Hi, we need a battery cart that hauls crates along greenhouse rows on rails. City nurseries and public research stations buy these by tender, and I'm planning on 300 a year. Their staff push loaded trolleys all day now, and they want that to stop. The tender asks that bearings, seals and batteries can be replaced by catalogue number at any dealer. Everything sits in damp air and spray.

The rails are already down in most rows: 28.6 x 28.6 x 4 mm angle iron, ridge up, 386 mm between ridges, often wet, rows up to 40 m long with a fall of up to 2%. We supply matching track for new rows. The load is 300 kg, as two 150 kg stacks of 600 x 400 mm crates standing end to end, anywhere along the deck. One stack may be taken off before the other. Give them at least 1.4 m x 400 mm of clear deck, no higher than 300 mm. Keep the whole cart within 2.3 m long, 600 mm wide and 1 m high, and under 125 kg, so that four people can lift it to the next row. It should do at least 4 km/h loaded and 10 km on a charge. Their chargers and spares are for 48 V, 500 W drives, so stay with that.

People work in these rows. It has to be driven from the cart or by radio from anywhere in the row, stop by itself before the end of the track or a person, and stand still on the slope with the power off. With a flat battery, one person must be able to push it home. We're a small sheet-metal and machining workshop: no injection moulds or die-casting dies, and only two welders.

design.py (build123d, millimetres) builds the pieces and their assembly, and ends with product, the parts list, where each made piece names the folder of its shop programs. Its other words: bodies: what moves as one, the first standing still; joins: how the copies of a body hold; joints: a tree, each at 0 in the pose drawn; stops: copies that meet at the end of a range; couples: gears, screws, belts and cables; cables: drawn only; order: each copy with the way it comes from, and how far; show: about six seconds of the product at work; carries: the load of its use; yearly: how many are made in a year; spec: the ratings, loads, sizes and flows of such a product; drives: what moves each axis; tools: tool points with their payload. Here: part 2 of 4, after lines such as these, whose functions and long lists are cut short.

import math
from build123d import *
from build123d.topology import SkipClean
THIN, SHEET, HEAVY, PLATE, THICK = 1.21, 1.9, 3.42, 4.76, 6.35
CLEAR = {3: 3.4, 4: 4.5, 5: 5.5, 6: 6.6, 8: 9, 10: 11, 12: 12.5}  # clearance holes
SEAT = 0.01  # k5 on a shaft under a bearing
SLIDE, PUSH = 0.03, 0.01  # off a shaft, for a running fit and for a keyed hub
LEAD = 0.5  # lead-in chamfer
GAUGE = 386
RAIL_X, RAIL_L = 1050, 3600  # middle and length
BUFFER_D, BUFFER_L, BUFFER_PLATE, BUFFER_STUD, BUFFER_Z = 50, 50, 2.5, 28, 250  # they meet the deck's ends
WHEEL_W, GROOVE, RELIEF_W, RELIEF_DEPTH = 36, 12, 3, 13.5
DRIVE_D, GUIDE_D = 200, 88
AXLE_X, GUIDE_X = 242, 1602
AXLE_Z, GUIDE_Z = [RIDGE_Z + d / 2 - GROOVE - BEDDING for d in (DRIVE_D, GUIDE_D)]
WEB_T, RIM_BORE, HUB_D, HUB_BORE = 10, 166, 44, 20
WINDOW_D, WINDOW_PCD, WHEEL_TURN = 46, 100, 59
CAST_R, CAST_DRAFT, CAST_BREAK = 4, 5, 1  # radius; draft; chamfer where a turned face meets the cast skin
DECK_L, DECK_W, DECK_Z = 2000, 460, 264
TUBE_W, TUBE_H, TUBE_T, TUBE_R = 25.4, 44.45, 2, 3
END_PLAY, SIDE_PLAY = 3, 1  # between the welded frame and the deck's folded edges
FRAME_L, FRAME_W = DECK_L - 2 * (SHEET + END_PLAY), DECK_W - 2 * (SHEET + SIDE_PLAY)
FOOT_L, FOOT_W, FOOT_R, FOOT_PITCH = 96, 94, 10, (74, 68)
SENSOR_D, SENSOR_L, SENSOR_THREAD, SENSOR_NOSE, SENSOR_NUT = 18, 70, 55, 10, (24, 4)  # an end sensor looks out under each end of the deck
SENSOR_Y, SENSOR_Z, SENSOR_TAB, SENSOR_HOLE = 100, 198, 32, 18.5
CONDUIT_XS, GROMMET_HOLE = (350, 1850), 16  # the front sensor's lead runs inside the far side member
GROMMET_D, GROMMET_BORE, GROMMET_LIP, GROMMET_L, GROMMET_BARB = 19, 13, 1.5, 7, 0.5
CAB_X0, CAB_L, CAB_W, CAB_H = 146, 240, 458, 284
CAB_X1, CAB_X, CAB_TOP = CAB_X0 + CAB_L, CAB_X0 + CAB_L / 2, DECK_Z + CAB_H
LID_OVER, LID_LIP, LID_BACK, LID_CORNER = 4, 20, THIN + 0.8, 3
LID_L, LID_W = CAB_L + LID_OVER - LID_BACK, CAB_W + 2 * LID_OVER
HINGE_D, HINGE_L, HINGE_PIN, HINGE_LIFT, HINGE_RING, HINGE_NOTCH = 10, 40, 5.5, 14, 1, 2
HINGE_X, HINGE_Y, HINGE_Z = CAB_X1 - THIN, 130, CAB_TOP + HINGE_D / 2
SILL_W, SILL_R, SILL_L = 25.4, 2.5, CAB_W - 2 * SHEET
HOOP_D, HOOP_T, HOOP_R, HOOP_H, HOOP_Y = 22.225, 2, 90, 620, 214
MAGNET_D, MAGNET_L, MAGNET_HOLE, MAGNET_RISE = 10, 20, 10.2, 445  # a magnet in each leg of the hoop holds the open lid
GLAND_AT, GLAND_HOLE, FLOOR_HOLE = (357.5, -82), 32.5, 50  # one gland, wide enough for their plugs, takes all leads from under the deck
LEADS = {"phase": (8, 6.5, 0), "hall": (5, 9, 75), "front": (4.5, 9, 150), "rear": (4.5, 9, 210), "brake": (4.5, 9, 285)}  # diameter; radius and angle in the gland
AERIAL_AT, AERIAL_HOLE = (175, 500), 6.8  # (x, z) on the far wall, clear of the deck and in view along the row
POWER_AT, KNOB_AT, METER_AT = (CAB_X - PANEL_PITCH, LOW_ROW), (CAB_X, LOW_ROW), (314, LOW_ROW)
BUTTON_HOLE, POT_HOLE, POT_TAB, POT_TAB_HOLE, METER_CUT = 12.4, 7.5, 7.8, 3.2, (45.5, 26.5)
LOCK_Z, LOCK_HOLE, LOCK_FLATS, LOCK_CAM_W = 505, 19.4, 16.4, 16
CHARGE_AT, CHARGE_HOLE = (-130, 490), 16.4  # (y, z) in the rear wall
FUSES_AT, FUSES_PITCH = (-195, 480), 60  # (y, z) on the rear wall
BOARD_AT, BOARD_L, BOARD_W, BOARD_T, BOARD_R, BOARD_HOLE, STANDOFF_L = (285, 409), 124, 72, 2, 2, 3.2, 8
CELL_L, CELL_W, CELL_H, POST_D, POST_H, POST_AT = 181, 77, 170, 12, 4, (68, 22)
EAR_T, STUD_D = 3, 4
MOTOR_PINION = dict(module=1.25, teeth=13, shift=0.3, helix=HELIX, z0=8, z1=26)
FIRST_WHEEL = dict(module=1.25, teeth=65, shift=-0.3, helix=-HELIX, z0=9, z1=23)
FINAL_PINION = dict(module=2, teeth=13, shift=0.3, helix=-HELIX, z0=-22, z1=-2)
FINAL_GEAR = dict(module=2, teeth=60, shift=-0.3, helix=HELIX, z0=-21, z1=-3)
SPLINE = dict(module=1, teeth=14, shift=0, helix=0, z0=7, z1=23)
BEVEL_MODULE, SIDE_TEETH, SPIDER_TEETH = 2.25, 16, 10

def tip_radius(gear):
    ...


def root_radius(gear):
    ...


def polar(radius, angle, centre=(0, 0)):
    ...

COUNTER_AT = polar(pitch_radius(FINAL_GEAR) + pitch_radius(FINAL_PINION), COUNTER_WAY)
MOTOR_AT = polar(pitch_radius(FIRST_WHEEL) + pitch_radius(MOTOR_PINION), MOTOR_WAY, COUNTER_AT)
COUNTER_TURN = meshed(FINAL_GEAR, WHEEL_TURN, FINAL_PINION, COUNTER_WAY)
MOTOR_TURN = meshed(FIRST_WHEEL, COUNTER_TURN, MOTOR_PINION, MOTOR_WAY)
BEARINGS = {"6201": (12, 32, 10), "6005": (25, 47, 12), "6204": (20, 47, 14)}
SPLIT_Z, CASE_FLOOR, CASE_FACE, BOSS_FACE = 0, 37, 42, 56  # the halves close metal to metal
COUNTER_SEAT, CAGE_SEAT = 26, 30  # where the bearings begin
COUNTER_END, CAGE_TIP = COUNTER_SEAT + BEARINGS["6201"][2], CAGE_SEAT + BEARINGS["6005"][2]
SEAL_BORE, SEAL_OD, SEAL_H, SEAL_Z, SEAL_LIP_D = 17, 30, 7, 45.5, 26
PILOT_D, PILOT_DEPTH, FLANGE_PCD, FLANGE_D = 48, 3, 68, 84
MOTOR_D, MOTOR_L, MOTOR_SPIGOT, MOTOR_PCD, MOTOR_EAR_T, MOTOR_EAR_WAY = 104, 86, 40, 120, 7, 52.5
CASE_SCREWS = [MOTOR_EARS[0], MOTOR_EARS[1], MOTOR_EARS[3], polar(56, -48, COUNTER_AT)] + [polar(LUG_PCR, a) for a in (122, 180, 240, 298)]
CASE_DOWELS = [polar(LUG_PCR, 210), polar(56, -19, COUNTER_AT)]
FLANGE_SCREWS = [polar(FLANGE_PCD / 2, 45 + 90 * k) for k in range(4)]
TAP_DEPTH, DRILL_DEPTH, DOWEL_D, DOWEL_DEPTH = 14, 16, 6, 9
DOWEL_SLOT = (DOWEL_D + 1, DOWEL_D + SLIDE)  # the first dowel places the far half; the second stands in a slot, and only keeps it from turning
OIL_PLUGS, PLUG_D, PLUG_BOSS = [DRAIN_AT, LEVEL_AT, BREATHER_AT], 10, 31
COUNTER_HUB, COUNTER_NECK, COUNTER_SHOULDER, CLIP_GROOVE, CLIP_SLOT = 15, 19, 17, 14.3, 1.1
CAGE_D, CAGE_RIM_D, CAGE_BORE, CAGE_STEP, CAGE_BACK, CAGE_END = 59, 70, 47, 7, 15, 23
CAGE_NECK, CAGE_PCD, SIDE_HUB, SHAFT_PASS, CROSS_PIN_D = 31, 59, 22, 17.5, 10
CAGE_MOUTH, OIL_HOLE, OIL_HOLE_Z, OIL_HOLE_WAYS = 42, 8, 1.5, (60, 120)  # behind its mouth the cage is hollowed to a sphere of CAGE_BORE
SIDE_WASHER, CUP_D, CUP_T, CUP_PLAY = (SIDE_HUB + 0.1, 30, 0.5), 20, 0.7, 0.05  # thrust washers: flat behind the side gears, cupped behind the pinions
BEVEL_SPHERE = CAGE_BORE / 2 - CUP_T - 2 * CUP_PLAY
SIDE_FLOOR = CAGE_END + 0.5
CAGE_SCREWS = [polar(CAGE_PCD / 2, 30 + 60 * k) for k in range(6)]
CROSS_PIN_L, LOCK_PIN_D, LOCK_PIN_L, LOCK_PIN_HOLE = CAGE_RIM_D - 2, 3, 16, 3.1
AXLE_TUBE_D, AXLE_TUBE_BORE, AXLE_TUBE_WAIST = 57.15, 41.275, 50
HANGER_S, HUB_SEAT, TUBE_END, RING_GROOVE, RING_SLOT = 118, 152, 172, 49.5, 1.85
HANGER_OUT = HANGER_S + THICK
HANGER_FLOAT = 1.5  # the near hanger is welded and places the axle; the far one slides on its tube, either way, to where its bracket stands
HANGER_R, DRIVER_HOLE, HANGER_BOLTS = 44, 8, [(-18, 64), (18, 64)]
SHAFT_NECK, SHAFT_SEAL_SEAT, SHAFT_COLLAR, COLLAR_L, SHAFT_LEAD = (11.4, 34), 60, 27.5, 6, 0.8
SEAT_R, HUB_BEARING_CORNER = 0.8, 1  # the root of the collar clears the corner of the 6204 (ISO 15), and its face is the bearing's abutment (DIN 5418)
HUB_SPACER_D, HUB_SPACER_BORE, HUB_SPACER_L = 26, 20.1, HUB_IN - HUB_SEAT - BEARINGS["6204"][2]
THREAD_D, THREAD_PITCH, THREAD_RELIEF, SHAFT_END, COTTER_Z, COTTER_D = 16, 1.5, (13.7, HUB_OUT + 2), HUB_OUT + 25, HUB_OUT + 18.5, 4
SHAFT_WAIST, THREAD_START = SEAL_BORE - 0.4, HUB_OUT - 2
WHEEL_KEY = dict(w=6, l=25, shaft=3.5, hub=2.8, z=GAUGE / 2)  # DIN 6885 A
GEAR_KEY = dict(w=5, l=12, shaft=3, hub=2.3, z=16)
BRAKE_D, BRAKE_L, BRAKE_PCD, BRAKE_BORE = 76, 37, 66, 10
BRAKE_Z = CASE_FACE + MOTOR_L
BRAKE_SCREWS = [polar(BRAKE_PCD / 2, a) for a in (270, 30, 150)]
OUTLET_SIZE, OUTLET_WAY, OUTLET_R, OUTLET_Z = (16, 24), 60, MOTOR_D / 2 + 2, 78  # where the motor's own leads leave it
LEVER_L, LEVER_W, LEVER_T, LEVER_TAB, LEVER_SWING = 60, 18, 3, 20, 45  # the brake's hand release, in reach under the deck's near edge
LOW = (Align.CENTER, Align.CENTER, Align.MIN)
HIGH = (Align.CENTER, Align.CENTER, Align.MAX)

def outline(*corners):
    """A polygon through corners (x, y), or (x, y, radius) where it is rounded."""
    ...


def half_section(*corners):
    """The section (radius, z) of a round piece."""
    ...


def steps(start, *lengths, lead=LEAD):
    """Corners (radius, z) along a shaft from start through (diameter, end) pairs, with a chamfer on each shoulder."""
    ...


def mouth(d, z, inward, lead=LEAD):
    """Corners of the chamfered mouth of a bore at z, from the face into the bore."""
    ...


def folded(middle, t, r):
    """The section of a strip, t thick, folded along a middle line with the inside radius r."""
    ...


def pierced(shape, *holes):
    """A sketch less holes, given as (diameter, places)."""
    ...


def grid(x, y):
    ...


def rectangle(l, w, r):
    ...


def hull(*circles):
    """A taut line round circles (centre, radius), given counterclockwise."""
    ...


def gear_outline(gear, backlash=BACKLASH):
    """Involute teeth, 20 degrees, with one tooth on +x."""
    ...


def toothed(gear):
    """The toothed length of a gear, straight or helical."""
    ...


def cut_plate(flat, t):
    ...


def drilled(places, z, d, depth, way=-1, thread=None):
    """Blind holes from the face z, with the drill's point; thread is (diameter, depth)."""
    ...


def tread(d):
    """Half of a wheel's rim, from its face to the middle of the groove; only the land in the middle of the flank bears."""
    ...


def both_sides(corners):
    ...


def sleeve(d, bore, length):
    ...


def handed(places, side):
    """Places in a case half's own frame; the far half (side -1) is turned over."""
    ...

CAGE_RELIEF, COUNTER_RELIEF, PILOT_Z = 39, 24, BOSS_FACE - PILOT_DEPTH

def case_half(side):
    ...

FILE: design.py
def dowel_slot():
    """It points at the first dowel."""
    first, second = handed(CASE_DOWELS, -1)
    with BuildSketch(Plane.XY.offset(SPLIT_Z)) as slot:
        with Locations(second):
            SlotOverall(*DOWEL_SLOT, rotation=math.degrees(math.atan2(second[1] - first[1], second[0] - first[0])))
    return slot.sketch


def make_far_case():
    with BuildPart() as half:
        add(case_half(-1))
        extrude(dowel_slot(), amount=DOWEL_DEPTH, dir=(0, 0, 1), mode=Mode.SUBTRACT)
        for d, places in ((CLEAR[6], CASE_SCREWS), (PLUG_D, OIL_PLUGS)):
            with Locations(*handed(places, -1)):
                Cylinder(d / 2, CASE_FACE, align=LOW, mode=Mode.SUBTRACT)
    return half.part


# Gears and shafts


def keyway(key, d):
    """The pocket for a key on the +x side of a shaft."""
    with BuildPart() as pocket:
        with BuildSketch(Plane.YZ.offset(d / 2 - key["shaft"])):
            with Locations((0, key["z"])):
                SlotOverall(key["l"], key["w"], rotation=90)
        extrude(amount=key["w"])
    return pocket.part


def keyed_bore(key, d, z0, z1):
    """A hub's bore, chamfered at both ends, with its keyway on +x."""
    with BuildPart() as bore:
        revolve(half_section((0, z1), *mouth(d, z1, -1), *mouth(d, z0, 1)[::-1], (0, z0)), Axis.Z)
        with Locations((0, 0, z0)):
            Box(d / 2 + key["hub"], key["w"], z1 - z0, align=(Align.MIN, Align.CENTER, Align.MIN))
    return bore.part


def countershaft_steps(pinion, stock=0):
    """The shaft's steps from its far end, with the pinion's diameter and the grinding stock given."""
    journal, hub = BEARINGS["6201"][0] + SEAT + stock, COUNTER_HUB - PUSH + stock
    lengths = [(journal, -COUNTER_SEAT), (COUNTER_SHOULDER, FINAL_PINION["z0"]), (pinion, FINAL_PINION["z1"]), (COUNTER_NECK, FIRST_WHEEL["z0"]), (hub, COUNTER_SEAT), (journal, COUNTER_END)]
    return steps(-COUNTER_END, *lengths, lead=0.3)


def make_countershaft():
    with BuildPart() as shaft:
        revolve(half_section((0, -COUNTER_END), *countershaft_steps(2 * root_radius(FINAL_PINION) - 1), (0, COUNTER_END)), Axis.Z)
        with BuildSketch(Plane.XY.offset(FIRST_WHEEL["z1"])):
            Circle(COUNTER_HUB)
            Circle(CLIP_GROOVE / 2, mode=Mode.SUBTRACT)
        extrude(amount=CLIP_SLOT, mode=Mode.SUBTRACT)
        add(keyway(GEAR_KEY, COUNTER_HUB), mode=Mode.SUBTRACT)
        add(toothed(FINAL_PINION))
    return shaft.part


def make_first_wheel():
    with BuildPart() as wheel:
        add(toothed(FIRST_WHEEL))
        add(keyed_bore(GEAR_KEY, COUNTER_HUB, FIRST_WHEEL["z0"], FIRST_WHEEL["z1"]), mode=Mode.SUBTRACT)
    return wheel.part


def cage_hub(way, stock=0):
    """The neck and journal on either end of the differential, from its back face outward."""
    journal = BEARINGS["6005"][0] + SEAT + stock
    return [(CAGE_NECK / 2, way * CAGE_END), (CAGE_NECK / 2, way * (CAGE_SEAT - LEAD)), (CAGE_NECK / 2 - LEAD, way * CAGE_SEAT), (journal / 2, way * CAGE_SEAT), (journal / 2, way * (CAGE_TIP - LEAD)), (journal / 2 - LEAD, way * CAGE_TIP)]


def side_gear_seat(way, stock=0):
    """The bore that carries a side gear's hub, from the thrust face outward."""
    return [*mouth(SIDE_HUB - stock, way * CAGE_BACK, way), ((SIDE_HUB - stock) / 2, way * SIDE_FLOOR), (SHAFT_PASS / 2, way * SIDE_FLOOR)]


def final_gear_inside(stock=0):
    return [*mouth(CAGE_RIM_D - stock, FINAL_GEAR["z1"], -1), ((CAGE_RIM_D - stock) / 2, -CAGE_BACK), *side_gear_seat(-1, stock)]


def make_final_gear():
    """It closes the cage, and shuts the cross pin's lock pin in."""
    inside = [(0, FINAL_GEAR["z1"]), *final_gear_inside(), (SHAFT_PASS / 2, -CAGE_TIP), (0, -CAGE_TIP)]
    with BuildPart() as gear:
        add(toothed(FINAL_GEAR))
        revolve(half_section((0, FINAL_GEAR["z0"]), (CAGE_NECK / 2, FINAL_GEAR["z0"]), *cage_hub(-1)[1:], (0, -CAGE_TIP)), Axis.Z)
        revolve(half_section(*inside), Axis.Z, mode=Mode.SUBTRACT)
        with Locations(*CAGE_SCREWS):
            Cylinder(CLEAR[6] / 2, CAGE_SEAT, align=HIGH, mode=Mode.SUBTRACT)
    return gear.part


CAGE_OUTSIDE = steps(-CAGE_BACK, (CAGE_RIM_D - SLIDE, CAGE_STEP), (CAGE_D, CAGE_END))
CAGE_INSIDE = [*mouth(CAGE_MOUTH, -CAGE_BACK, 1), (CAGE_MOUTH / 2, CAGE_BACK), *side_gear_seat(1)]
CAGE_TAP, CAGE_DRILL = 12, 15


def make_cage():
    with BuildPart() as cage:
        revolve(half_section(*CAGE_OUTSIDE, *cage_hub(1), (SHAFT_PASS / 2, CAGE_TIP), *CAGE_INSIDE[::-1]), Axis.Z)
        with BuildSketch(Plane.XZ):  # the pinions' seat
            Circle(CAGE_BORE / 2)
            Rectangle(CAGE_BORE, 2 * CAGE_BACK - 4, align=(Align.MIN, Align.CENTER), mode=Mode.INTERSECT)
        revolve(axis=Axis.Z, mode=Mode.SUBTRACT)
        Cylinder(CROSS_PIN_D / 2, CAGE_RIM_D, rotation=(0, 90, 0), mode=Mode.SUBTRACT)
        with Locations(*[Location((0, 0, OIL_HOLE_Z), (0, 0, way)) for way in OIL_HOLE_WAYS]):
            Cylinder(OIL_HOLE / 2, CAGE_RIM_D, rotation=(0, 90, 0), mode=Mode.SUBTRACT)
        with Locations((CAGE_PCD / 2, 0)):
            Cylinder(LOCK_PIN_D / 2, CAGE_BACK, align=HIGH, mode=Mode.SUBTRACT)
        add(drilled(CAGE_SCREWS, -CAGE_BACK, 5, CAGE_DRILL, way=1, thread=(6, CAGE_TAP)), mode=Mode.SUBTRACT)
    return cage.part


def cross_pin_steps(stock=0):
    return steps(-CROSS_PIN_L / 2, (CROSS_PIN_D - SLIDE + stock, CROSS_PIN_L / 2), lead=1)


def make_cross_pin():
    with BuildPart() as pin:
        revolve(half_section((0, -CROSS_PIN_L / 2), *cross_pin_steps(), (0, CROSS_PIN_L / 2)), Axis.Z)
        with Locations((0, 0, CAGE_PCD / 2)):
            Cylinder(LOCK_PIN_HOLE / 2, CROSS_PIN_D, rotation=(0, 90, 0), mode=Mode.SUBTRACT)
    return pin.part


AXLE_TUBE_START, RING_Z = PILOT_Z + 0.3, HUB_SEAT + BEARINGS["6204"][2]
AXLE_TUBE_OUTSIDE = steps(AXLE_TUBE_START, (PILOT_D - SLIDE, BOSS_FACE + THICK), (AXLE_TUBE_WAIST, HANGER_OUT), (AXLE_TUBE_D, TUBE_END))
AXLE_TUBE_SEAT = [*mouth(BEARINGS["6204"][1], TUBE_END, -1), (BEARINGS["6204"][1] / 2, HUB_SEAT), (AXLE_TUBE_BORE / 2, HUB_SEAT)]


def make_axle_tube():
    with BuildPart() as tube:
        revolve(half_section(*AXLE_TUBE_OUTSIDE, *AXLE_TUBE_SEAT, (AXLE_TUBE_BORE / 2, AXLE_TUBE_START)), Axis.Z)
        with Locations((0, 0, RING_Z)):  # DIN 472 groove
            Cylinder(RING_GROOVE / 2, RING_SLOT, align=LOW, mode=Mode.SUBTRACT)
    return tube.part


def tube_flange_blank():
    with BuildSketch() as disc:
        Circle(FLANGE_D / 2)
        Circle(PILOT_D / 2 + 0.1, mode=Mode.SUBTRACT)
    return disc.sketch


def make_tube_flange():
    """It is faced and drilled on its tube, after welding."""
    return cut_plate(pierced(tube_flange_blank(), (CLEAR[6], FLANGE_SCREWS)), THICK)


def hanger_flat():
    return pierced(hull(((0, 0), HANGER_R), (HANGER_BOLTS[1], 13), (HANGER_BOLTS[0], 13)), (AXLE_TUBE_WAIST + 0.3, [(0, 0)]), (CLEAR[10], HANGER_BOLTS), (DRIVER_HOLE, FLANGE_SCREWS))


def make_hanger():
    return cut_plate(hanger_flat(), THICK)


def half_shaft_steps(spline, stock=0):
    """The shaft's steps from its inner end, with the spline's diameter and the grinding stock given; the shank is a cone from the waist to the collar."""
    lengths = [(spline, SPLINE["z1"]), SHAFT_NECK, (SEAL_BORE + stock, SHAFT_SEAL_SEAT), (SHAFT_WAIST, HUB_SEAT - COLLAR_L), (SHAFT_COLLAR, HUB_SEAT)]
    lengths += [(HUB_BORE + SEAT + stock, RING_Z), (HUB_BORE - SLIDE, THREAD_START), THREAD_RELIEF, (THREAD_D, SHAFT_END)]
    return [c for c in steps(SPLINE["z0"], *lengths, lead=SHAFT_LEAD) if c[1] != HUB_SEAT - COLLAR_L]


CENTRE_D = 4  # centre holes, 60 degrees
CENTRE_DEPTH = CENTRE_D / 2 / math.tan(math.radians(30))


def make_half_shaft():
    with BuildPart() as shaft:
        core = [c for c in half_shaft_steps(SHAFT_NECK[0]) if c[1] > SPLINE["z1"]]
        add(toothed(SPLINE))
        for end, inward in ((SPLINE["z0"], 1), (SPLINE["z1"], -1)):
            tip = tip_radius(SPLINE)
            revolve(half_section((tip - 2 * SHAFT_LEAD, end - inward * SHAFT_LEAD), (tip + SHAFT_LEAD, end - inward * SHAFT_LEAD), (tip + SHAFT_LEAD, end + 2 * inward * SHAFT_LEAD)), Axis.Z, mode=Mode.SUBTRACT)
        revolve(half_section((0, SPLINE["z1"]), (SHAFT_NECK[0] / 2, SPLINE["z1"]), *core, (0, SHAFT_END)), Axis.Z)
        fillet(shaft.edges().filter_by(GeomType.CIRCLE).filter_by_position(Axis.Z, HUB_SEAT - SEAT, HUB_SEAT + SEAT).sort_by(SortBy.RADIUS)[0], SEAT_R)
        for end, inward in ((SPLINE["z0"], 1), (SHAFT_END, -1)):
            revolve(half_section((0, end), (CENTRE_D / 2, end), (0, end + inward * CENTRE_DEPTH)), Axis.Z, mode=Mode.SUBTRACT)
        add(keyway(WHEEL_KEY, HUB_BORE), mode=Mode.SUBTRACT)
        with Locations((0, 0, COTTER_Z)):
            Cylinder(COTTER_D / 2, THREAD_D, rotation=(0, 90, 0), mode=Mode.SUBTRACT)
    return shaft.part


def make_hub_spacer():
    return sleeve(HUB_SPACER_D, HUB_SPACER_BORE, HUB_SPACER_L)


def wheel_blank(rim, stock=0):
    """Hub, web and rim with the given outer half; hub, rim and windows are drafted from the middle."""
    face = WHEEL_W / 2 + stock
    lean = lambda z: (z - WEB_T / 2) * math.tan(math.radians(CAST_DRAFT))
    root_hub, root_rim = HUB_D / 2 + lean(WHEEL_W / 2), RIM_BORE / 2 - lean(WHEEL_W / 2)
    corners = [(0, face), (root_hub - lean(face), face), (root_hub, WEB_T / 2, CAST_R - 1), (root_rim, WEB_T / 2, CAST_R), (root_rim + lean(face), face), *rim]
    with BuildPart() as wheel:
        revolve(half_section(*both_sides(corners)), Axis.Z)
        with BuildSketch():
            with PolarLocations(WINDOW_PCD / 2, 4):
                Circle(WINDOW_D / 2)
        extrude(amount=WHEEL_W, both=True, taper=-2, mode=Mode.SUBTRACT)
    return wheel.part


def make_drive_wheel():
    with BuildPart() as wheel:
        add(wheel_blank(tread(DRIVE_D)))
        rims = wheel.edges().filter_by(GeomType.CIRCLE).filter_by(lambda edge: abs(edge.center().Z) > WHEEL_W / 2 - 0.01)
        chamfer(rims.filter_by(lambda edge: edge.radius < RIM_BORE / 2 + 0.01), CAST_BREAK)
        add(keyed_bore(WHEEL_KEY, HUB_BORE, -WHEEL_W / 2, WHEEL_W / 2), mode=Mode.SUBTRACT)
    return wheel.part


# Standard parts

HEXAGON = {4: (7, 2.8, 3.2, 5), 5: (8, 3.5, 4.7, 6.2), 6: (10, 4, 5.2, 7), 8: (13, 5.3, 6.8, 9.2), 10: (16, 6.4, 8.4, 11.4), 12: (18, 7.5, 10.8, 14.4)}  # flats, head, nut, lock nut
WASHERS = {6: (6.4, 12, 1.6), 16: (17, 30, 3)}
WAVE_WASHER = (5.3, 10, 0.5)  # as pressed flat


def hexagon(flats, height):
    corner = flats / math.sqrt(3)
    with BuildPart() as prism:
        revolve(half_section((0, 0), *steps(0, (2 * corner + 0.02, height), lead=corner - flats / 2 + 0.02), (0, height)), Axis.Z)
        with BuildSketch():
            RegularPolygon(flats / 2, 6, major_radius=False)
        extrude(amount=height, mode=Mode.INTERSECT)
    return prism.part


def shank(d, length):
    tip = min(0.12 * d, 0.6)
    with BuildPart() as rod:
        revolve(half_section((0, 0), (d / 2, 0), (d / 2, tip - length), (d / 2 - tip, -length), (0, -length)), Axis.Z)
    return rod.part


def make_hex_bolt(d, length):
    with BuildPart() as bolt:
        add(hexagon(*HEXAGON[d][:2]))
        add(shank(d, length))
    return bolt.part


def make_socket_screw(d, length):
    head, key = {4: (7, 3), 6: (10, 5)}[d]
    with BuildPart() as screw:
        Cylinder(head / 2, d, align=LOW)
        chamfer(screw.edges().sort_by(Axis.Z)[-1], 0.09 * d)
        add(shank(d, length))
        with BuildSketch(Plane.XY.offset(d)):
            RegularPolygon(key / 2, 6, major_radius=False)
        extrude(amount=-0.55 * d, mode=Mode.SUBTRACT)
    return screw.part


def make_pan_screw():
    with BuildPart() as screw:
        revolve(half_section((0, 0), (2.8, 0), (2.8, 2.4, 1.3), (0, 2.4)), Axis.Z)
        add(shank(3, 5))
        with Locations((0, 0, 2.4)):
            for way in (0, 90):
                Box(3, 0.6, 1.3, rotation=(0, 0, way), align=HIGH, mode=Mode.SUBTRACT)
    return screw.part


def make_lock_nut(d):
    flats, _, height, overall = HEXAGON[d]
    with BuildPart() as nut:
        add(hexagon(flats, height))
        with Locations((0, 0, height)):
            Cone(0.47 * flats, 0.4 * flats, overall - height, align=LOW)
        Cylinder(d / 2, overall, align=LOW, mode=Mode.SUBTRACT)
    return nut.part


def make_washer(bore, d, t):
    with BuildPart() as washer:
        Cylinder(d / 2, t, align=LOW)
        Cylinder(bore / 2, t, align=LOW, mode=Mode.SUBTRACT)
    return washer.part


def make_bearing_ring(name, outer):
    bore, d, width = BEARINGS[name]
    middle = bore + 0.32 * (d - bore)
    inside, outside = (middle + 0.6, d) if outer else (bore, middle)
    corner = HUB_BEARING_CORNER if name == "6204" and not outer else 0.3
    with BuildPart() as ring:
        add(make_washer(inside, outside, width))
        chamfer(ring.edges().filter_by(GeomType.CIRCLE).group_by(SortBy.RADIUS)[-1 if outer else 0], corner)
    return ring.part


def make_dowel(d, length):
    with BuildPart() as pin:
        revolve(half_section((0, 0), *steps(0, (d, length), lead=0.1 * d), (0, length)), Axis.Z)
    return pin.part


def make_key(key):
    with BuildPart() as bar:
        with BuildSketch():
            SlotOverall(key["l"], key["w"])
        extrude(amount=key["w"])
        chamfer(bar.faces().sort_by(Axis.Z)[0].edges() + bar.faces().sort_by(Axis.Z)[-1].edges(), 0.3)
    return bar.part


def make_shaft_circlip():
    """DIN 471, 15 x 1."""
    inner, wide, lug, gap = CLIP_GROOVE / 2, 2.2, 3.6, 3.3
    with BuildPart() as ring:
        with BuildSketch():
            with Locations((0, 0.2 * wide)):
                Circle(inner + 0.8 * wide)
            Rectangle(gap + 2 * lug, inner + lug, align=(Align.CENTER, Align.MAX))
            Circle(inner + lug, mode=Mode.INTERSECT)
            Circle(inner, mode=Mode.SUBTRACT)
            Rectangle(gap, 2 * inner + lug, align=(Align.CENTER, Align.MAX), mode=Mode.SUBTRACT)
            with Locations(*[polar(inner + lug / 2, a) for a in (-68, -112)]):
                Circle(0.85, mode=Mode.SUBTRACT)
        extrude(amount=1)
    return ring.part


def make_bore_circlip():
    """DIN 472, 47 x 1.75."""
    outer, wide, lug, gap = RING_GROOVE / 2, 4.4, 6.4, 7.3
    with BuildPart() as ring:
        with BuildSketch():
            Circle(outer)
            with Locations((0, -0.2 * wide)):
                Circle(outer - 0.8 * wide, mode=Mode.SUBTRACT)
            eyes = [polar(outer - lug / 2 - 0.1, a) for a in (-72, -108)]
            with Locations(*eyes):
                Circle(lug / 2)
                Circle(1.25, mode=Mode.SUBTRACT)
            Rectangle(gap, 2 * outer, align=(Align.CENTER, Align.MAX), mode=Mode.SUBTRACT)
        extrude(amount=1.75)
    return ring.part


def make_shaft_seal():
    r, h, w = SEAL_BORE / 2, (SEAL_OD - SEAL_BORE) / 2, SEAL_H
    ring = [(0.93, 0), (1, 0.1), (1, 0.9), (0.93, 1), (0.76, 1), (0.72, 0.95), (0.72, 0.28)]
    lip = [(0.3, 0.28), (0.25, 0.42), (0.3, 0.56), (0.4, 0.62), (0.4, 0.72), (0.3, 0.76), (0.36, 0.88), (0.23, 0.95), (0, 0.72), (0.205, 0.28), (0.22, 0)]
    with BuildPart() as seal:
        revolve(half_section(*[(r + a * h, b * w) for a, b in ring], *[(r + a * w, b * w) for a, b in lip]), Axis.Z)
    return seal.part


ORING_BORE, ORING_CORD, ORING_GROOVE = 46, 2, (2.8, 1.5)


def make_motor_o_ring():
    with BuildPart() as ring:
        Torus((ORING_BORE + ORING_CORD) / 2, ORING_CORD / 2)
    return ring.part


def make_drain_plug():
    with BuildPart() as plug:
        Cylinder(7, 3, align=LOW)
        add(shank(PLUG_D, 8))
        with BuildSketch(Plane.XY.offset(3)):
            RegularPolygon(2.5, 6, major_radius=False)
        extrude(amount=-5, mode=Mode.SUBTRACT)
    return plug.part


def make_breather():
    with BuildPart() as plug:
        add(hexagon(14, 6))
        add(shank(PLUG_D, 8))
        Cylinder(5.5, 12, align=LOW)
        with Locations((0, 0, 9)):
            Cylinder(1.5, 17, align=HIGH, mode=Mode.SUBTRACT)
            Cylinder(0.75, 11, rotation=(0, 90, 0), mode=Mode.SUBTRACT)
    return plug.part


CROWN_D, CASTLE_H, CASTLE_BODY = 22, 19, 13


def make_castle_nut():
    """DIN 935, M16 x 1.5."""
    with BuildPart() as nut:
        add(hexagon(24, CASTLE_BODY))
        Cylinder(CROWN_D / 2, CASTLE_H, align=LOW)
        Cylinder(THREAD_D / 2, CASTLE_H, align=LOW, mode=Mode.SUBTRACT)
        with Locations((0, 0, CASTLE_BODY)):
            for way in (0, 60, 120):
                Box(2 * CROWN_D, 4.5, CASTLE_H, rotation=(0, 0, way), align=LOW, mode=Mode.SUBTRACT)
    return nut.part


def make_split_pin():
    """ISO 1234, 4 x 32, along x with its legs opened."""
    # Its half-round wire is drawn flat
    wire, eye, reach = 1.6, 1.9, CROWN_D / 2
    leg = [(reach + eye, wire / 2), (-reach - 1.5, wire / 2), (-reach - 4.5, 8)]
    with BuildPart() as pin:
        with BuildSketch():
            for side in (-1, 1):
                add(folded([(x, side * y) for x, y in leg], wire, 1))
            with Locations((reach + eye + wire, 0)):
                Circle(eye + wire)
                Circle(eye, mode=Mode.SUBTRACT)
        extrude(amount=1.1, both=True)
    return pin.part


def make_rivet():
    """Blind rivet 4.8 x 10, set through the deck's edge and the tube's wall."""
    grip = SHEET + SIDE_PLAY + TUBE_T
    with BuildPart() as rivet:
        revolve(half_section((0, 0.6), (1.5, 0.6), (1.5, 1.6), (3.4, 1.4), (5, 0.6), (5, 0), (2.4, 0), (2.4, -grip), (3.5, -grip - 0.6), (3.5, -grip - 2.5), (2.5, -grip - 5), (0, -grip - 6)), Axis.Z)
    return rivet.part


def make_weld_stud(d, length):
    with BuildPart() as stud:
        Cylinder(d / 2 + 0.75, 1, align=LOW)
        Cylinder(d / 2, length, align=LOW)
    return stud.part


def make_clinch_stud():
    # Its ribbed head lies flush in the sheet, which flows into the groove under it, and is drawn as part of the shank
    with BuildPart() as stud:
        Cylinder(STUD_D / 2, 12, align=LOW)
        chamfer(stud.edges().sort_by(Axis.Z)[-1], 0.45)
    return stud.part


def make_standoff():
    with BuildPart() as standoff:
        add(hexagon(5.5, STANDOFF_L))
        Cylinder(1.5, STANDOFF_L, align=LOW, mode=Mode.SUBTRACT)
    return standoff.part


GLAND_D, GLAND_TAIL, GLAND_RING, GLAND_FLATS, GLAND_HEX, GLAND_NUT = 32, 9, 1, 42, 8.5, (41, 7)
GLAND_NECK_D, GLAND_NECK, GLAND_H, GLAND_SEAL, GLAND_BORE = 37, 24, 36, 30, 25


def make_gland_body():
    with BuildPart() as body:
        add(hexagon(GLAND_FLATS, GLAND_HEX - GLAND_RING).moved(Pos(0, 0, GLAND_RING)))
        add(shank(GLAND_D, GLAND_TAIL))
        Cylinder(GLAND_D / 2, GLAND_HEX, align=LOW)
        with Locations((0, 0, GLAND_HEX)):
            Cylinder(GLAND_NECK_D / 2, GLAND_NECK - GLAND_HEX, align=LOW)
            Cylinder(GLAND_SEAL / 2, GLAND_H, align=LOW, mode=Mode.SUBTRACT)
        Cylinder(GLAND_BORE / 2 + 0.4, 2 * GLAND_H, mode=Mode.SUBTRACT)
    return body.part


def make_gland_ring():
    return make_washer(GLAND_D + 0.2, GLAND_FLATS, GLAND_RING)


def make_gland_seal():
    # The slits through which the leads are laid into their holes are drawn shut
    with BuildPart() as seal:
        r = GLAND_SEAL / 2 - 0.05
        revolve(half_section((0, GLAND_HEX), (r, GLAND_HEX), (r, GLAND_NECK + 1), (GLAND_BORE / 2 + 0.6, GLAND_H - 2), (0, GLAND_H - 2)), Axis.Z)
        for d, radius, way in LEADS.values():
            with Locations(polar(radius, way)):
                Cylinder(d / 2, GLAND_H, align=LOW, mode=Mode.SUBTRACT)
    return seal.part


def make_gland_dome_nut():
    low, opening = GLAND_HEX + 1, GLAND_BORE / 2 + 0.6
    with BuildPart() as nut:
        add(hexagon(GLAND_FLATS, GLAND_NECK - low).moved(Pos(0, 0, low)))
        revolve(half_section((0, low), (GLAND_FLATS / 2 - 0.4, low), (GLAND_FLATS / 2 - 0.4, GLAND_H, 3), (0, GLAND_H)), Axis.Z)
        inside = [(0, low), (GLAND_NECK_D / 2, low), (GLAND_NECK_D / 2, GLAND_NECK + 0.5), (GLAND_SEAL / 2 - 0.05, GLAND_NECK + 1), (opening, GLAND_H - 2), (opening, GLAND_H), (0, GLAND_H)]
        revolve(half_section(*inside), Axis.Z, mode=Mode.SUBTRACT)
    return nut.part


def make_grommet():
    """It snaps into a tube's wall, whose outside is z = 0."""
    r, bore = GROMMET_HOLE / 2, GROMMET_BORE / 2
    barb = [(r, -TUBE_T), (r + GROMMET_BARB, -TUBE_T), (r - LEAD, -GROMMET_L)]
    with BuildPart() as grommet:
        revolve(half_section((bore, GROMMET_LIP, 1), (GROMMET_D / 2, GROMMET_LIP, 0.8), (GROMMET_D / 2, 0), (r, 0), *barb, (bore, -GROMMET_L, 0.5)), Axis.Z)
        for way in (0, 90):  # slits let the barbs spring
            with Locations((0, 0, -GROMMET_L)):
                Box(GROMMET_D, 1, GROMMET_L - 0.5, rotation=(0, 0, way), align=LOW, mode=Mode.SUBTRACT)
    return grommet.part


def make_end_sensor():
    """It looks along +z; z = 0 is the middle of its tab."""
    r, neck, tail = SENSOR_D / 2, SENSOR_NOSE - SENSOR_THREAD, SENSOR_NOSE - SENSOR_L
    with BuildPart() as sensor:
        revolve(half_section((0, SENSOR_NOSE - 0.5), (r - 2, SENSOR_NOSE - 0.5), (r - 2, SENSOR_NOSE), (r - LEAD, SENSOR_NOSE), (r, SENSOR_NOSE - LEAD), (r, neck), (r - 1, neck), (r - 1, tail, 2), (0, tail)), Axis.Z)
    return sensor.part


def make_buffer():
    with BuildPart() as rubber:
        revolve(half_section((0, BUFFER_PLATE), (BUFFER_D / 2, BUFFER_PLATE), (BUFFER_D / 2, BUFFER_L, 3), (0, BUFFER_L)), Axis.Z)
    return rubber.part


def make_buffer_stud():
    with BuildPart() as stud:
        Cylinder(BUFFER_D / 2, BUFFER_PLATE, align=LOW)
        add(shank(10, BUFFER_STUD))
    return stud.part


def make_lid_magnet():
    with BuildPart() as magnet:
        Cylinder(MAGNET_D / 2, MAGNET_L, align=LOW)
    return magnet.part


AERIAL_D, AERIAL_L, SMA_D, SMA_L = 10, 45, 6.35, 10


def make_aerial():
    """A rubber stub on an SMA bulkhead; it points to -z."""
    with BuildPart() as aerial:
        revolve(half_section((0, SMA_L), (SMA_D / 2, SMA_L), (SMA_D / 2, 0), (AERIAL_D / 2, 0), (AERIAL_D / 2, -12), (4, -16), (4, -AERIAL_L, 3), (0, -AERIAL_L)), Axis.Z)
    return aerial.part


def make_weld_nut():
    """DIN 928, M10."""
    with BuildPart() as nut:
        Box(17, 17, 8, align=LOW)
        chamfer(nut.edges().filter_by(Axis.Z), 1.5)
        Cylinder(5, 8, align=LOW, mode=Mode.SUBTRACT)
    return nut.part


def hinge_barrel():
    with BuildPart() as barrel:
        revolve(half_section((0, HINGE_RING / 2), (HINGE_D / 2, HINGE_RING / 2), (HINGE_D / 2, HINGE_L / 2, 3.6), (0, HINGE_L / 2)), Axis.Z)
    return barrel.part


def make_hinge_pin():
    with BuildPart() as half:
        add(hinge_barrel(), rotation=(180, 0, 0))
        add(make_washer(HINGE_PIN, HINGE_D, HINGE_RING - 0.04).moved(Pos(0, 0, -HINGE_RING / 2)))
        with Locations((0, 0, -HINGE_RING)):
            Cylinder(HINGE_PIN / 2, HINGE_LIFT + HINGE_RING, align=LOW)
        chamfer(half.edges().sort_by(Axis.Z)[-1], 0.8)
    return half.part


def make_hinge_socket():
    with BuildPart() as half:
        add(hinge_barrel())
        Cylinder(HINGE_PIN / 2 + 0.1, HINGE_LIFT + 1, align=LOW, mode=Mode.SUBTRACT)
    return half.part


# Bought units of the drive


def bevel_gear(teeth, mate, turn, back):
    """Straight bevel teeth whose cones meet at the origin, out to z = back."""
    cone, reach = math.atan2(teeth, mate), BEVEL_MODULE * math.hypot(teeth, mate) / 2
    pitch = reach * math.tan(cone)  # of the spur gear on the back cone
    base = pitch * math.cos(math.radians(25))
    involute = lambda r: math.tan(a := math.acos(min(base / r, 1))) - a
    half = lambda h: (math.pi / 2 / teeth - 0.25 / (BEVEL_MODULE * teeth)) + (involute(pitch) - involute(pitch + h)) / math.cos(cone)
    heights = [k * BEVEL_MODULE for k in (-1.05, -0.4, 0, 0.4, 0.8)]
    tooth = [(-half(h), h) for h in heights] + [(half(h), h) for h in heights[::-1]]
    spread = lambda h: cone + math.atan(h / reach)
    with BuildPart() as gear:
        for z in (3, back):
            with BuildSketch(Plane.XY.offset(z)):
                Polygon(*[polar(z * math.tan(spread(h)), turn + 360 * k / teeth + math.degrees(a)) for k in range(teeth) for a, h in tooth], align=None)
        loft(ruled=True)
        Sphere(BEVEL_SPHERE, mode=Mode.INTERSECT)
        Sphere(0.66 * reach, mode=Mode.SUBTRACT)
    return gear.part


def make_side_gear():
    with BuildPart() as gear:
        add(bevel_gear(SIDE_TEETH, SPIDER_TEETH, 0, CAGE_BACK - SIDE_WASHER[2] - 0.1))
        revolve(half_section((0, SPLINE["z0"] + 1), *steps(SPLINE["z0"] + 1, (SIDE_HUB - 3, CAGE_BACK - 3), (SIDE_HUB - 0.08, CAGE_END)), (0, CAGE_END)), Axis.Z)
        extrude(gear_outline({**SPLINE, "shift": 0.05}, backlash=-0.04), amount=CAGE_END, dir=(0, 0, 1), mode=Mode.SUBTRACT)
    return gear.part


def make_bevel_pinion():
    with BuildPart() as gear:
        add(bevel_gear(SPIDER_TEETH, SIDE_TEETH, 180 / SPIDER_TEETH, CAGE_BORE / 2))
        Cylinder(CROSS_PIN_D / 2 + 0.02, CAGE_BORE, align=LOW, mode=Mode.SUBTRACT)
    return gear.part


def make_pinion_washer():
    with BuildPart() as washer:
        with BuildSketch(Plane.XZ):
            Circle(BEVEL_SPHERE + CUP_PLAY + CUP_T)
            Circle(BEVEL_SPHERE + CUP_PLAY, mode=Mode.SUBTRACT)
            with Locations((CROSS_PIN_D / 2 + 0.1, 0)):
                Rectangle((CUP_D - CROSS_PIN_D) / 2 - 0.1, CAGE_BORE, align=(Align.MIN, Align.MIN), mode=Mode.INTERSECT)
        revolve(axis=Axis.Z)
    return washer.part


SHIELD_T, MOTOR_SHAFT, MOTOR_NOSE = 14, 15, 28


def make_motor_flange():
    with BuildPart() as flange:
        with BuildSketch(Plane.XY.offset(CASE_FACE)):
            for way in (MOTOR_EAR_WAY, MOTOR_EAR_WAY + 90):
                SlotCenterToCenter(MOTOR_PCD, 14, rotation=way)
            with PolarLocations(MOTOR_PCD / 2, 4, MOTOR_EAR_WAY):
                Circle(CLEAR[6] / 2, mode=Mode.SUBTRACT)
        extrude(amount=MOTOR_EAR_T)
        revolve(half_section((0, MOTOR_NOSE), *steps(MOTOR_NOSE, (32, CASE_FLOOR), (MOTOR_SPIGOT - 0.04, CASE_FACE), (MOTOR_D, CASE_FACE + SHIELD_T)), (0, CASE_FACE + SHIELD_T)), Axis.Z)
        middle = ORING_BORE + ORING_CORD
        add(make_washer(middle - ORING_GROOVE[0], middle + ORING_GROOVE[0], ORING_GROOVE[1]).moved(Pos(0, 0, CASE_FACE)), mode=Mode.SUBTRACT)
        Cylinder(MOTOR_SHAFT / 2 + 0.05, BRAKE_Z, align=LOW, mode=Mode.SUBTRACT)
    return flange.part


def make_motor_stator():
    z0, z1 = CASE_FACE + SHIELD_T, BRAKE_Z - SHIELD_T
    with BuildPart() as stator:
        with BuildSketch(Plane((*polar(OUTLET_R, OUTLET_WAY), OUTLET_Z), x_dir=(*polar(1, OUTLET_WAY + 90), 0), z_dir=(*polar(1, OUTLET_WAY), 0))):
            RectangleRounded(*OUTLET_SIZE, 4)
        extrude(amount=-4)
        revolve(half_section((30.5, z0), (MOTOR_D / 2, z0), (MOTOR_D / 2, z1), (30.5, z1)), Axis.Z)
        revolve(half_section((MOTOR_SHAFT / 2 + 0.05, z1), (MOTOR_D / 2, z1), (MOTOR_D / 2, BRAKE_Z, 5), (MOTOR_SHAFT / 2 + 0.05, BRAKE_Z)), Axis.Z)
        add(drilled(BRAKE_SCREWS, BRAKE_Z, 4, 11), mode=Mode.SUBTRACT)
    return stator.part


BRAKE_FLANGE, BRAKE_DISC, BRAKE_PLATE, BRAKE_HUB, BRAKE_HUB_L, BRAKE_SLEEVE, BRAKE_FLAT = 5, 5.5, 4, 18, 14, 7, 4


def brake_shaft(play=0):
    """The section of the motor's tail, with the flat that drives the brake."""
    with BuildSketch() as section:
        Circle(BRAKE_BORE / 2 + play)
        with Locations((BRAKE_FLAT + play, 0)):
            Rectangle(BRAKE_BORE, BRAKE_BORE, align=(Align.MIN, Align.CENTER), mode=Mode.SUBTRACT)
    return section.sketch


def make_motor_rotor():
    z0, z1 = CASE_FACE + SHIELD_T + 0.1, BRAKE_Z - SHIELD_T - 0.1
    lengths = [(MOTOR_SHAFT, z0), (22, z0 + 6), (60, z1 - 6), (22, z1), (MOTOR_SHAFT, BRAKE_Z + BRAKE_FLANGE)]
    with BuildPart() as rotor:
        add(toothed(MOTOR_PINION))
        revolve(half_section((0, MOTOR_PINION["z1"]), (MOTOR_SHAFT / 2 - 1, MOTOR_PINION["z1"]), *steps(MOTOR_PINION["z1"] + 1, *lengths)[1:], (0, BRAKE_Z + BRAKE_FLANGE)), Axis.Z)
        extrude(Pos(0, 0, BRAKE_Z + BRAKE_FLANGE) * brake_shaft(), amount=BRAKE_HUB_L + 3, dir=(0, 0, 1))
    return rotor.part

def make_brake_body():
    coil = BRAKE_FLANGE + BRAKE_DISC + 0.15
    with BuildPart() as body:
        with Locations((0, 0, coil)):  # armature plate and coil
            Cylinder(BRAKE_D / 2, BRAKE_L - coil, align=LOW)
        chamfer(body.edges().group_by(Axis.Z)[-1], 0.8)
        add(make_washer(BRAKE_D - 3, BRAKE_D, 0.4).moved(Pos(0, 0, coil + BRAKE_PLATE)), mode=Mode.SUBTRACT)
        Cylinder(BRAKE_D / 2, BRAKE_FLANGE - 0.15, align=LOW)
        with Locations(*BRAKE_SCREWS):
            Cylinder(BRAKE_SLEEVE / 2, coil + 1, align=LOW)
            Cylinder(2.15, BRAKE_L, align=LOW, mode=Mode.SUBTRACT)
        Cylinder(BRAKE_HUB / 2 + 0.5, BRAKE_L, align=LOW, mode=Mode.SUBTRACT)
    return body.part


def make_brake_band():
    """It is stretched over the gap in which the disc runs."""
    with BuildPart() as band:
        with Locations((0, 0, BRAKE_FLANGE - 3)):
            add(make_washer(BRAKE_D, BRAKE_D + 3, BRAKE_DISC + BRAKE_PLATE + 6))
    return band.part


def make_brake_lever():
    """Its cam, inside the brake, lifts the armature and opens the interlock switch; z = 0 is the brake's back."""
    lift = 0.2
    with BuildPart() as lever:
        extrude(Plane.XZ * folded([(0, lift + LEVER_T / 2), (LEVER_L, lift + LEVER_T / 2), (LEVER_L, LEVER_TAB)], LEVER_T, LEVER_T), amount=LEVER_W / 2, both=True)
        revolve(half_section((0, -8), (BRAKE_HUB / 2 + 0.45, -8), (BRAKE_HUB / 2 + 0.45, lift), (LEVER_W / 2 + 4, lift), (LEVER_W / 2 + 4, lift + LEVER_T), (0, lift + LEVER_T)), Axis.Z)
    return lever.part


def make_brake_disc():
    with BuildPart() as disc:
        with Locations((0, 0, BRAKE_FLANGE)):
            Cylinder((BRAKE_PCD - BRAKE_SLEEVE) / 2 - 3, BRAKE_DISC, align=LOW)
            Cylinder(BRAKE_HUB / 2, BRAKE_HUB_L, align=LOW)
        extrude(brake_shaft(0.02), amount=BRAKE_L, dir=(0, 0, 1), mode=Mode.SUBTRACT)
    return disc.part


# Bought units of the cabinet; z = 0 is the face that each is mounted on

BUTTON_D, BEZEL_D, BEZEL_H, BUTTON_CAP, BUTTON_TRAVEL, BUTTON_DEPTH, TAB_L = 12, 18, 3, 14, 1.5, 16, 5


def make_button_body():
    with BuildPart() as body:
        revolve(half_section((0, -BUTTON_DEPTH), (5, -BUTTON_DEPTH), (5, -11), (BUTTON_D / 2, -11), (BUTTON_D / 2, 0), (BEZEL_D / 2, 0), (BEZEL_D / 2, BEZEL_H, 1), (BUTTON_CAP / 2 + 0.1, BEZEL_H), (BUTTON_CAP / 2 + 0.1, 0.7), (4.05, 0.7), (4.05, -7), (0, -7)), Axis.Z)
        with Locations((-2.5, 0, -BUTTON_DEPTH), (2.5, 0, -BUTTON_DEPTH)):
            Box(0.5, 2.2, TAB_L, align=HIGH)
    return body.part


def make_button_cap():
    with BuildPart() as cap:
        revolve(half_section((0, -5), (4, -5), (4, 0.7 + BUTTON_TRAVEL), (BUTTON_CAP / 2, 0.7 + BUTTON_TRAVEL), (BUTTON_CAP / 2, 7, 3.5), (0, 7)), Axis.Z)
    return cap.part


def make_panel_nut(d, flats, t):
    with BuildPart() as nut:
        with BuildSketch():
            RegularPolygon(flats / 2, 6, major_radius=False)
            Circle(d / 2, mode=Mode.SUBTRACT)
        extrude(amount=t)
    return nut.part


POT_D, POT_DEPTH, POT_BUSH, POT_SHAFT, POT_SHAFT_L, POT_FLAT, POT_LUGS, KNOB_D, KNOB_H, KNOB_LIFT = 16.5, 8.5, 7, 6, 15, 1.5, 17.5, 25, 17, 2


def make_potentiometer_body():
    with BuildPart() as body:
        Cylinder(POT_D / 2, POT_DEPTH, align=HIGH)
        fillet(body.edges().sort_by(Axis.Z)[0], 0.8)
        with Locations((0, -6.25, -2.6)):
            Box(14, 12.5, 1.4)
        with Locations(*[(x, -POT_LUGS / 2, -3.55) for x in (-5, 0, 5)]):
            Box(2.2, POT_LUGS, 0.5)
        Cylinder(POT_BUSH / 2, 4.9, align=LOW)
        with Locations((POT_TAB, 0, 0.1)):
            Box(0.9, 2.4, 2)
        with Locations((0, 0, -1.5)):
            Cylinder(POT_SHAFT / 2 + 0.06, POT_SHAFT_L, align=LOW, mode=Mode.SUBTRACT)
    return body.part


def knob_shaft():
    with BuildSketch() as section:
        Circle(POT_SHAFT / 2)
        with Locations((0, POT_FLAT)):
            Rectangle(POT_SHAFT, POT_SHAFT, align=(Align.CENTER, Align.MIN), mode=Mode.SUBTRACT)
    return section.sketch


def make_potentiometer_shaft():
    with BuildPart() as shaft:
        with Locations((0, 0, -1.4)):
            Cylinder(POT_SHAFT / 2, 6.4, align=LOW)
        extrude(knob_shaft(), amount=POT_SHAFT_L, dir=(0, 0, 1))
    return shaft.part


def make_knob():
    with BuildPart() as knob:
        with BuildSketch(Plane.XY.offset(3)):
            Circle(KNOB_D / 2)
            with PolarLocations(KNOB_D / 2 + 0.25, 24, 7.5):
                Circle(1.4, mode=Mode.SUBTRACT)
        extrude(amount=KNOB_H - 4)
        add(make_washer(21, KNOB_D, 3))
        with Locations((0, 0, KNOB_H - 1)):
            Cone(KNOB_D / 2, KNOB_D / 2 - 0.8, 1, align=LOW)
        extrude(knob_shaft(), amount=POT_SHAFT_L - KNOB_LIFT + 0.5, dir=(0, 0, 1), mode=Mode.SUBTRACT)
        with Locations((0, KNOB_D / 4, KNOB_H)):
            Box(1.2, 0.3 * KNOB_D, 0.4, align=HIGH, mode=Mode.SUBTRACT)
    return knob.part


METER_FACE, METER_DEPTH, METER_WINDOW = (48, 29, 2.5), 19, (36, 18, 1)


def make_voltmeter():
    w, h = METER_CUT[0] - 0.3, METER_CUT[1] - 0.3
    with BuildPart() as meter:
        Box(*METER_FACE, align=LOW)
        chamfer(meter.edges().group_by(Axis.Z)[-1], 1)
        Box(w, h, METER_DEPTH, align=HIGH)
        with Locations((0, 0, METER_FACE[2])):
            Box(*METER_WINDOW, align=HIGH, mode=Mode.SUBTRACT)
        with Locations(*[(side * (w / 2 - 2), 0, -3) for side in (-1, 1)]):  # slots that free the catches
            Box(2, h, METER_DEPTH, align=HIGH, mode=Mode.SUBTRACT)
        for side in (-1, 1):
            catch = outline((side * w / 2, -THIN), (side * (w / 2 + 0.6), -THIN), (side * w / 2, -THIN - 6))
            extrude(Plane.XZ * catch, amount=4, both=True)
        with Locations((-5, 0, -METER_DEPTH), (5, 0, -METER_DEPTH)):
            Box(0.8, 2.8, TAB_L, align=HIGH)
    return meter.part


def make_voltmeter_window():
    with BuildPart() as window:
        Box(*METER_WINDOW, align=HIGH)
    return window.part


LOCK_D, LOCK_L, LOCK_PLUG, LOCK_CAM = 19, 20, 13, 35
CAM_Z, CAM_T, CAM_SQUARE = -LOCK_L - 0.2, 2, 7


def make_lock_barrel():
    with BuildPart() as barrel:
        Cylinder(LOCK_D / 2, LOCK_L, align=HIGH)
        Box(LOCK_D, LOCK_FLATS - 0.4, 2 * LOCK_L, mode=Mode.INTERSECT)
        Cylinder(11.5, 2.5, align=LOW)
        chamfer(barrel.edges().group_by(Axis.Z)[-1], 1)
        Cylinder(LOCK_PLUG / 2 + 0.05, 3 * LOCK_L, mode=Mode.SUBTRACT)
    return barrel.part


def make_lock_plug():
    with BuildPart() as plug:
        with Locations((0, 0, 2.5)):
            Cylinder(LOCK_PLUG / 2, 2.5 - CAM_Z, align=HIGH)
            Box(2.3, 7.8, 16, mode=Mode.SUBTRACT)
        with Locations((0, 0, CAM_Z)):
            Box(CAM_SQUARE, CAM_SQUARE, CAM_T - 0.1, align=HIGH)
        with Locations((0, 0, CAM_Z - CAM_T)):
            Cylinder(2.5, 10.5, align=LOW, mode=Mode.SUBTRACT)
    return plug.part


def make_lock_cam():
    with BuildPart() as cam:
        with BuildSketch(Plane.XY.offset(CAM_Z)):
            Circle(LOCK_CAM_W / 2)
            add(outline((0, -LOCK_CAM_W / 2), (LOCK_CAM, -LOCK_CAM_W / 2, 3), (LOCK_CAM, LOCK_CAM_W / 2, 3), (0, LOCK_CAM_W / 2)))
            Rectangle(CAM_SQUARE + 0.1, CAM_SQUARE + 0.1, mode=Mode.SUBTRACT)
        extrude(amount=-CAM_T)
    return cam.part


def make_lock_screw():
    with BuildPart() as screw:
        add(hexagon(8, 4))
        Cylinder(5.9, 1, align=LOW)
        add(shank(5, 8))
    return screw.part


CHARGE_D, CHARGE_L, CHARGE_BACK = 16, 13, 17


def make_charge_socket():
    """It lies flush; its contacts are live, and sit deep in the insert."""
    with BuildPart() as socket:
        revolve(half_section((0, -CHARGE_L), (CHARGE_D / 2, -CHARGE_L), (CHARGE_D / 2, 0), (10, 0), (10, 1.5), (6.6, 1.5), (6.6, -9), (5.6, -9), (5.6, 1), (0, 1)), Axis.Z)
        with Locations((0, 6.6, -9)):
            Box(2.2, 1.2, CHARGE_L, align=LOW, mode=Mode.SUBTRACT)
        for z, r, mode in ((-CHARGE_BACK, 1, Mode.ADD), (-10, 1.1, Mode.SUBTRACT)):
            with Locations((0, 0, z)):
                with PolarLocations(3.8, 3, 150):
                    Cylinder(r, CHARGE_L, align=LOW, mode=mode)
    return socket.part


def make_charge_cap():
    """Its lip plugs into the socket's shell; z = 0 is the socket's face."""
    # The strap that ties it to the socket is left off
    with BuildPart() as cap:
        extrude(hull(((0, 0), 10.5), ((0, -12), 4)), amount=2, dir=(0, 0, 1))
        with Locations((0, 0, -5)):
            add(make_washer(11.8, 13.8, 5))
    return cap.part


def make_battery():
    with BuildPart() as block:
        extrude(rectangle(CELL_L - 1.5, CELL_W - 1.5, 3), amount=CELL_H - 20, dir=(0, 0, 1))
        extrude(Pos(0, 0, CELL_H - 20) * rectangle(CELL_L, CELL_W, 4), amount=20 - POST_H, dir=(0, 0, 1))
        with Locations(*[(side * POST_AT[0], POST_AT[1], CELL_H) for side in (-1, 1)]):
            Cylinder(POST_D / 2, POST_H, align=HIGH)
            Cylinder(2.5, 11, align=HIGH, mode=Mode.SUBTRACT)
    return block.part


RING_T, RING_REACH = 1, 15


def make_ring_terminal():
    with BuildPart() as terminal:
        with BuildSketch():
            Circle(4.75)
            Rectangle(10, 4.6, align=(Align.MIN, Align.CENTER))
            Circle(2.65, mode=Mode.SUBTRACT)
        extrude(amount=RING_T)
        with BuildSketch(Plane.YZ.offset(RING_REACH - 6.2)):
            with Locations((0, 2.8)):
                Circle(2.8)
                Circle(1.8, mode=Mode.SUBTRACT)
        extrude(amount=6.2)
    return terminal.part


BOOT_H, BOOT_WALL, BOOT_GRIP, BOOT_TUNNEL = 16, 1.5, 0.2, (17, 6, 11)


def make_terminal_boot(ways=(0,)):
    """It grips a post, and covers screw and ring; z = 0 is the post's top, and a tunnel points each of the given ways."""
    (reach, w, h), from_post = BOOT_TUNNEL, (Align.MIN, Align.CENTER, Align.MIN)
    with BuildPart() as boot:
        with Locations((0, 0, -POST_H)):
            Cylinder(POST_D / 2 + BOOT_WALL, BOOT_H + BOOT_WALL, align=LOW)
            fillet(boot.edges().sort_by(Axis.Z)[-1], BOOT_WALL)
            for way in ways:
                Box(reach, w + 2 * BOOT_WALL, h + BOOT_WALL, rotation=(0, 0, way), align=from_post)
            Cylinder((POST_D - BOOT_GRIP) / 2, BOOT_H, align=LOW, mode=Mode.SUBTRACT)
            for way in ways:
                Box(reach, w, h, rotation=(0, 0, way), align=from_post, mode=Mode.SUBTRACT)
    return boot.part


LINK_FUSE = (42, 16, 10)


def make_link_fuse():
    with BuildPart() as holder:
        Box(*LINK_FUSE, align=LOW)
        fillet(holder.edges().filter_by(Axis.X).group_by(Axis.Z)[-1], 3)
    return holder.part


def eared_case(l, w, h, pitch):
    with BuildPart() as case:
        extrude(rectangle(l, w, 3), amount=h, dir=(0, 0, 1))
        chamfer(case.edges().group_by(Axis.Z)[-1], 1)
        with BuildSketch():
            SlotCenterToCenter(pitch, 14)
            with Locations((-pitch / 2, 0), (pitch / 2, 0)):
                Circle(CLEAR[4] / 2, mode=Mode.SUBTRACT)
        extrude(amount=EAR_T)
    return case.part


POLE_PITCH, POLE_Z, POLE_L, POLE_Y = 26, 28, 11, -10


def with_poles(case):
    """A switchgear case with its two M5 studs."""
    with BuildPart() as unit:
        add(case)
        with Locations((-POLE_PITCH / 2, POLE_Y), (POLE_PITCH / 2, POLE_Y)):
            Cylinder(POST_D / 2, POLE_Z, align=LOW)
            Cylinder(2.5, POLE_Z + POLE_L, align=LOW)
    return unit.part


def make_breaker():
    with BuildPart() as breaker:
        add(with_poles(eared_case(56, 48, POLE_Z - 4, 74)))
        with Locations((0, 13)):  # reset lever
            Box(26, 8, POLE_Z + 2, align=LOW)
    return breaker.part


COIL_TABS = [(-5, 20), (5, 20)]


def make_contactor():
    with BuildPart() as contactor:
        add(with_poles(eared_case(46, 58, POLE_Z - 4, 64)))
        with Locations(*COIL_TABS):
            Box(6.3, 0.8, POLE_Z + 4, align=LOW)
    return contactor.part


FUSES_SIZE, FUSE_OUT = (44, 34, 16), 7
FUSE_TABS = {"feed": (-14, -11), "control": (0, -11), "charge": (14, -11)}


def make_fuse_holder():
    with BuildPart() as holder:
        add(eared_case(*FUSES_SIZE, FUSES_PITCH))
        with Locations((-8, 5), (8, 5)):  # the two blade fuses
            Box(5, 19, FUSES_SIZE[2] + FUSE_OUT, align=LOW)
        with Locations(*FUSE_TABS.values()):
            Box(6.3, 0.8, FUSES_SIZE[2] + FUSE_OUT, align=LOW)
    return holder.part


CONVERTER_SIZE = (54, 40, 22)


def make_converter():
    with BuildPart() as converter:
        add(eared_case(*CONVERTER_SIZE, 72))
        with Locations((0, 0, CONVERTER_SIZE[2])):
            with GridLocations(6, 0, 7, 1):
                Box(3, CONVERTER_SIZE[1], 3, align=HIGH, mode=Mode.SUBTRACT)
    return converter.part


CONTROLLER_SIZE = (150, 82, 42)
PLUG_IN, PLUG_OUT, PLUG_GRIP = 8, 12, 0.04
POWER_PLUG, PHASE_PLUG, HALL_PLUG, SIGNAL_PLUG = (16, 8), (20, 7), (14, 6), (19, 5)  # no two are the same size
SOCKETS = {"battery": (POWER_PLUG, 20, 30), "phase": (PHASE_PLUG, -22, 30), "hall": (HALL_PLUG, -27, 12), "signal": (SIGNAL_PLUG, 0, 12)}


def plug_section(size):
    """Keyed by its two cut corners."""
    w, h = size[0] / 2, size[1] / 2
    return outline((-w, -h), (w - 2, -h), (w, 2 - h), (w, h - 2), (w - 2, h), (-w, h))


def socket_place(name):
    _, across, up = SOCKETS[name]
    return Plane((CONTROLLER_SIZE[0] / 2, across, up), x_dir=(0, 1, 0), z_dir=(1, 0, 0)).location


def make_controller():
    l, w, h = CONTROLLER_SIZE
    with BuildPart() as controller:
        Box(l, w, h, align=LOW)
        fillet(controller.edges().filter_by(Axis.X).group_by(Axis.Z)[-1], 4)
        with Locations((0, 0, h)):
            with GridLocations(0, 7, 1, 10):
                Box(l - 6, 3.5, 3, align=HIGH, mode=Mode.SUBTRACT)
        Box(l - 20, w + 30, EAR_T, align=LOW)
        with Locations((-50, -49), (50, 49)):
            Cylinder(CLEAR[4] / 2, EAR_T, align=LOW, mode=Mode.SUBTRACT)
        for name, (size, _, _) in SOCKETS.items():
            extrude(socket_place(name) * plug_section(size), amount=PLUG_IN, dir=(-1, 0, 0), mode=Mode.SUBTRACT)
    return controller.part


def make_plug(size):
    with BuildPart() as plug:
        extrude(plug_section([s + PLUG_GRIP for s in size]), amount=PLUG_IN, dir=(0, 0, -1))
        chamfer(plug.edges().group_by(Axis.Z)[0], LEAD)
        extrude(rectangle(size[0] + 2, size[1] + 2, 1), amount=PLUG_OUT, dir=(0, 0, 1))
    return plug.part


# Places

FLIP, ACROSS, UPRIGHT = Rot(180, 0, 0), Rot(0, 0, 90), Rot(90, 0, 0)
SIDES = (-1, 1)  # near, far
RAIL_YS = [side * GAUGE / 2 for side in SIDES]
AXLE = Pos(AXLE_X, 0, AXLE_Z) * UPRIGHT
ENDS = [AXLE, AXLE * FLIP]
DIFFERENTIAL = AXLE * Rot(0, 0, WHEEL_TURN)
HALVES = [DIFFERENTIAL, DIFFERENTIAL * FLIP]
COUNTER = AXLE * Pos(*COUNTER_AT) * Rot(0, 0, COUNTER_TURN)
MOTOR = AXLE * Pos(*MOTOR_AT)
ROTOR = MOTOR * Rot(0, 0, MOTOR_TURN)
GUIDES = [Pos(GUIDE_X, y, GUIDE_Z) * UPRIGHT for y in RAIL_YS]
HANGERS = [AXLE * Pos(0, 0, HANGER_S), AXLE * Rot(0, 180, 0) * Pos(0, 0, HANGER_S - HANGER_FLOAT)]
BRAKE = MOTOR * Pos(0, 0, BRAKE_Z)
PINIONS = [DIFFERENTIAL * Rot(0, way, 0) for way in (90, -90)]
END_STOPS = [Pos(RAIL_X + end * RAIL_L / 2, 0) * Rot(0, 0, 90 - 90 * end) for end in SIDES]
BUFFERS = [stop * Pos(0, y, BUFFER_Z) * Rot(0, -90, 0) for stop in END_STOPS for y in RAIL_YS]
END_XS = [(DECK_L + end * (FRAME_L - TUBE_W)) / 2 for end in SIDES]
SENSORS = [Pos(x, SENSOR_Y, SENSOR_Z) * Rot(0, 0, 90 * end) * UPRIGHT for x, end in zip(END_XS, SIDES)]  # rear, front
HOOP = Pos(CAB_X1 + HOOP_D / 2, 0, DECK_Z + SILL_W)
GLAND = Pos(*GLAND_AT, DECK_Z)
AERIAL = Pos(AERIAL_AT[0], CAB_W / 2, AERIAL_AT[1]) * UPRIGHT
CASTOR_BOLTS = [(GUIDE_X + a, y + b) for y in RAIL_YS for a, b in grid(*FOOT_PITCH)]
PANEL = Pos(0, -CAB_W / 2, 0) * UPRIGHT
REAR = Plane((CAB_X0, 0, 0), x_dir=(0, -1, 0), z_dir=(-1, 0, 0)).location
WALL = Plane((CAB_X1 - THIN, 0, 0), x_dir=(0, -1, 0), z_dir=(-1, 0, 0)).location
MOUNT = WALL * Pos(0, 0, SHEET)
BOARD = PANEL * Pos(*BOARD_AT, -THIN - STANDOFF_L) * Rot(0, 180, 0)
LID = Pos(CAB_X0 - LID_OVER + LID_L / 2, 0, CAB_TOP)
HINGES = [Pos(HINGE_X, side * HINGE_Y, HINGE_Z) * UPRIGHT * FLIP for side in SIDES]
POT, LOCK, CHARGE = PANEL * Pos(*KNOB_AT, -THIN), REAR * Pos(0, LOCK_Z), REAR * Pos(-CHARGE_AT[0], CHARGE_AT[1])
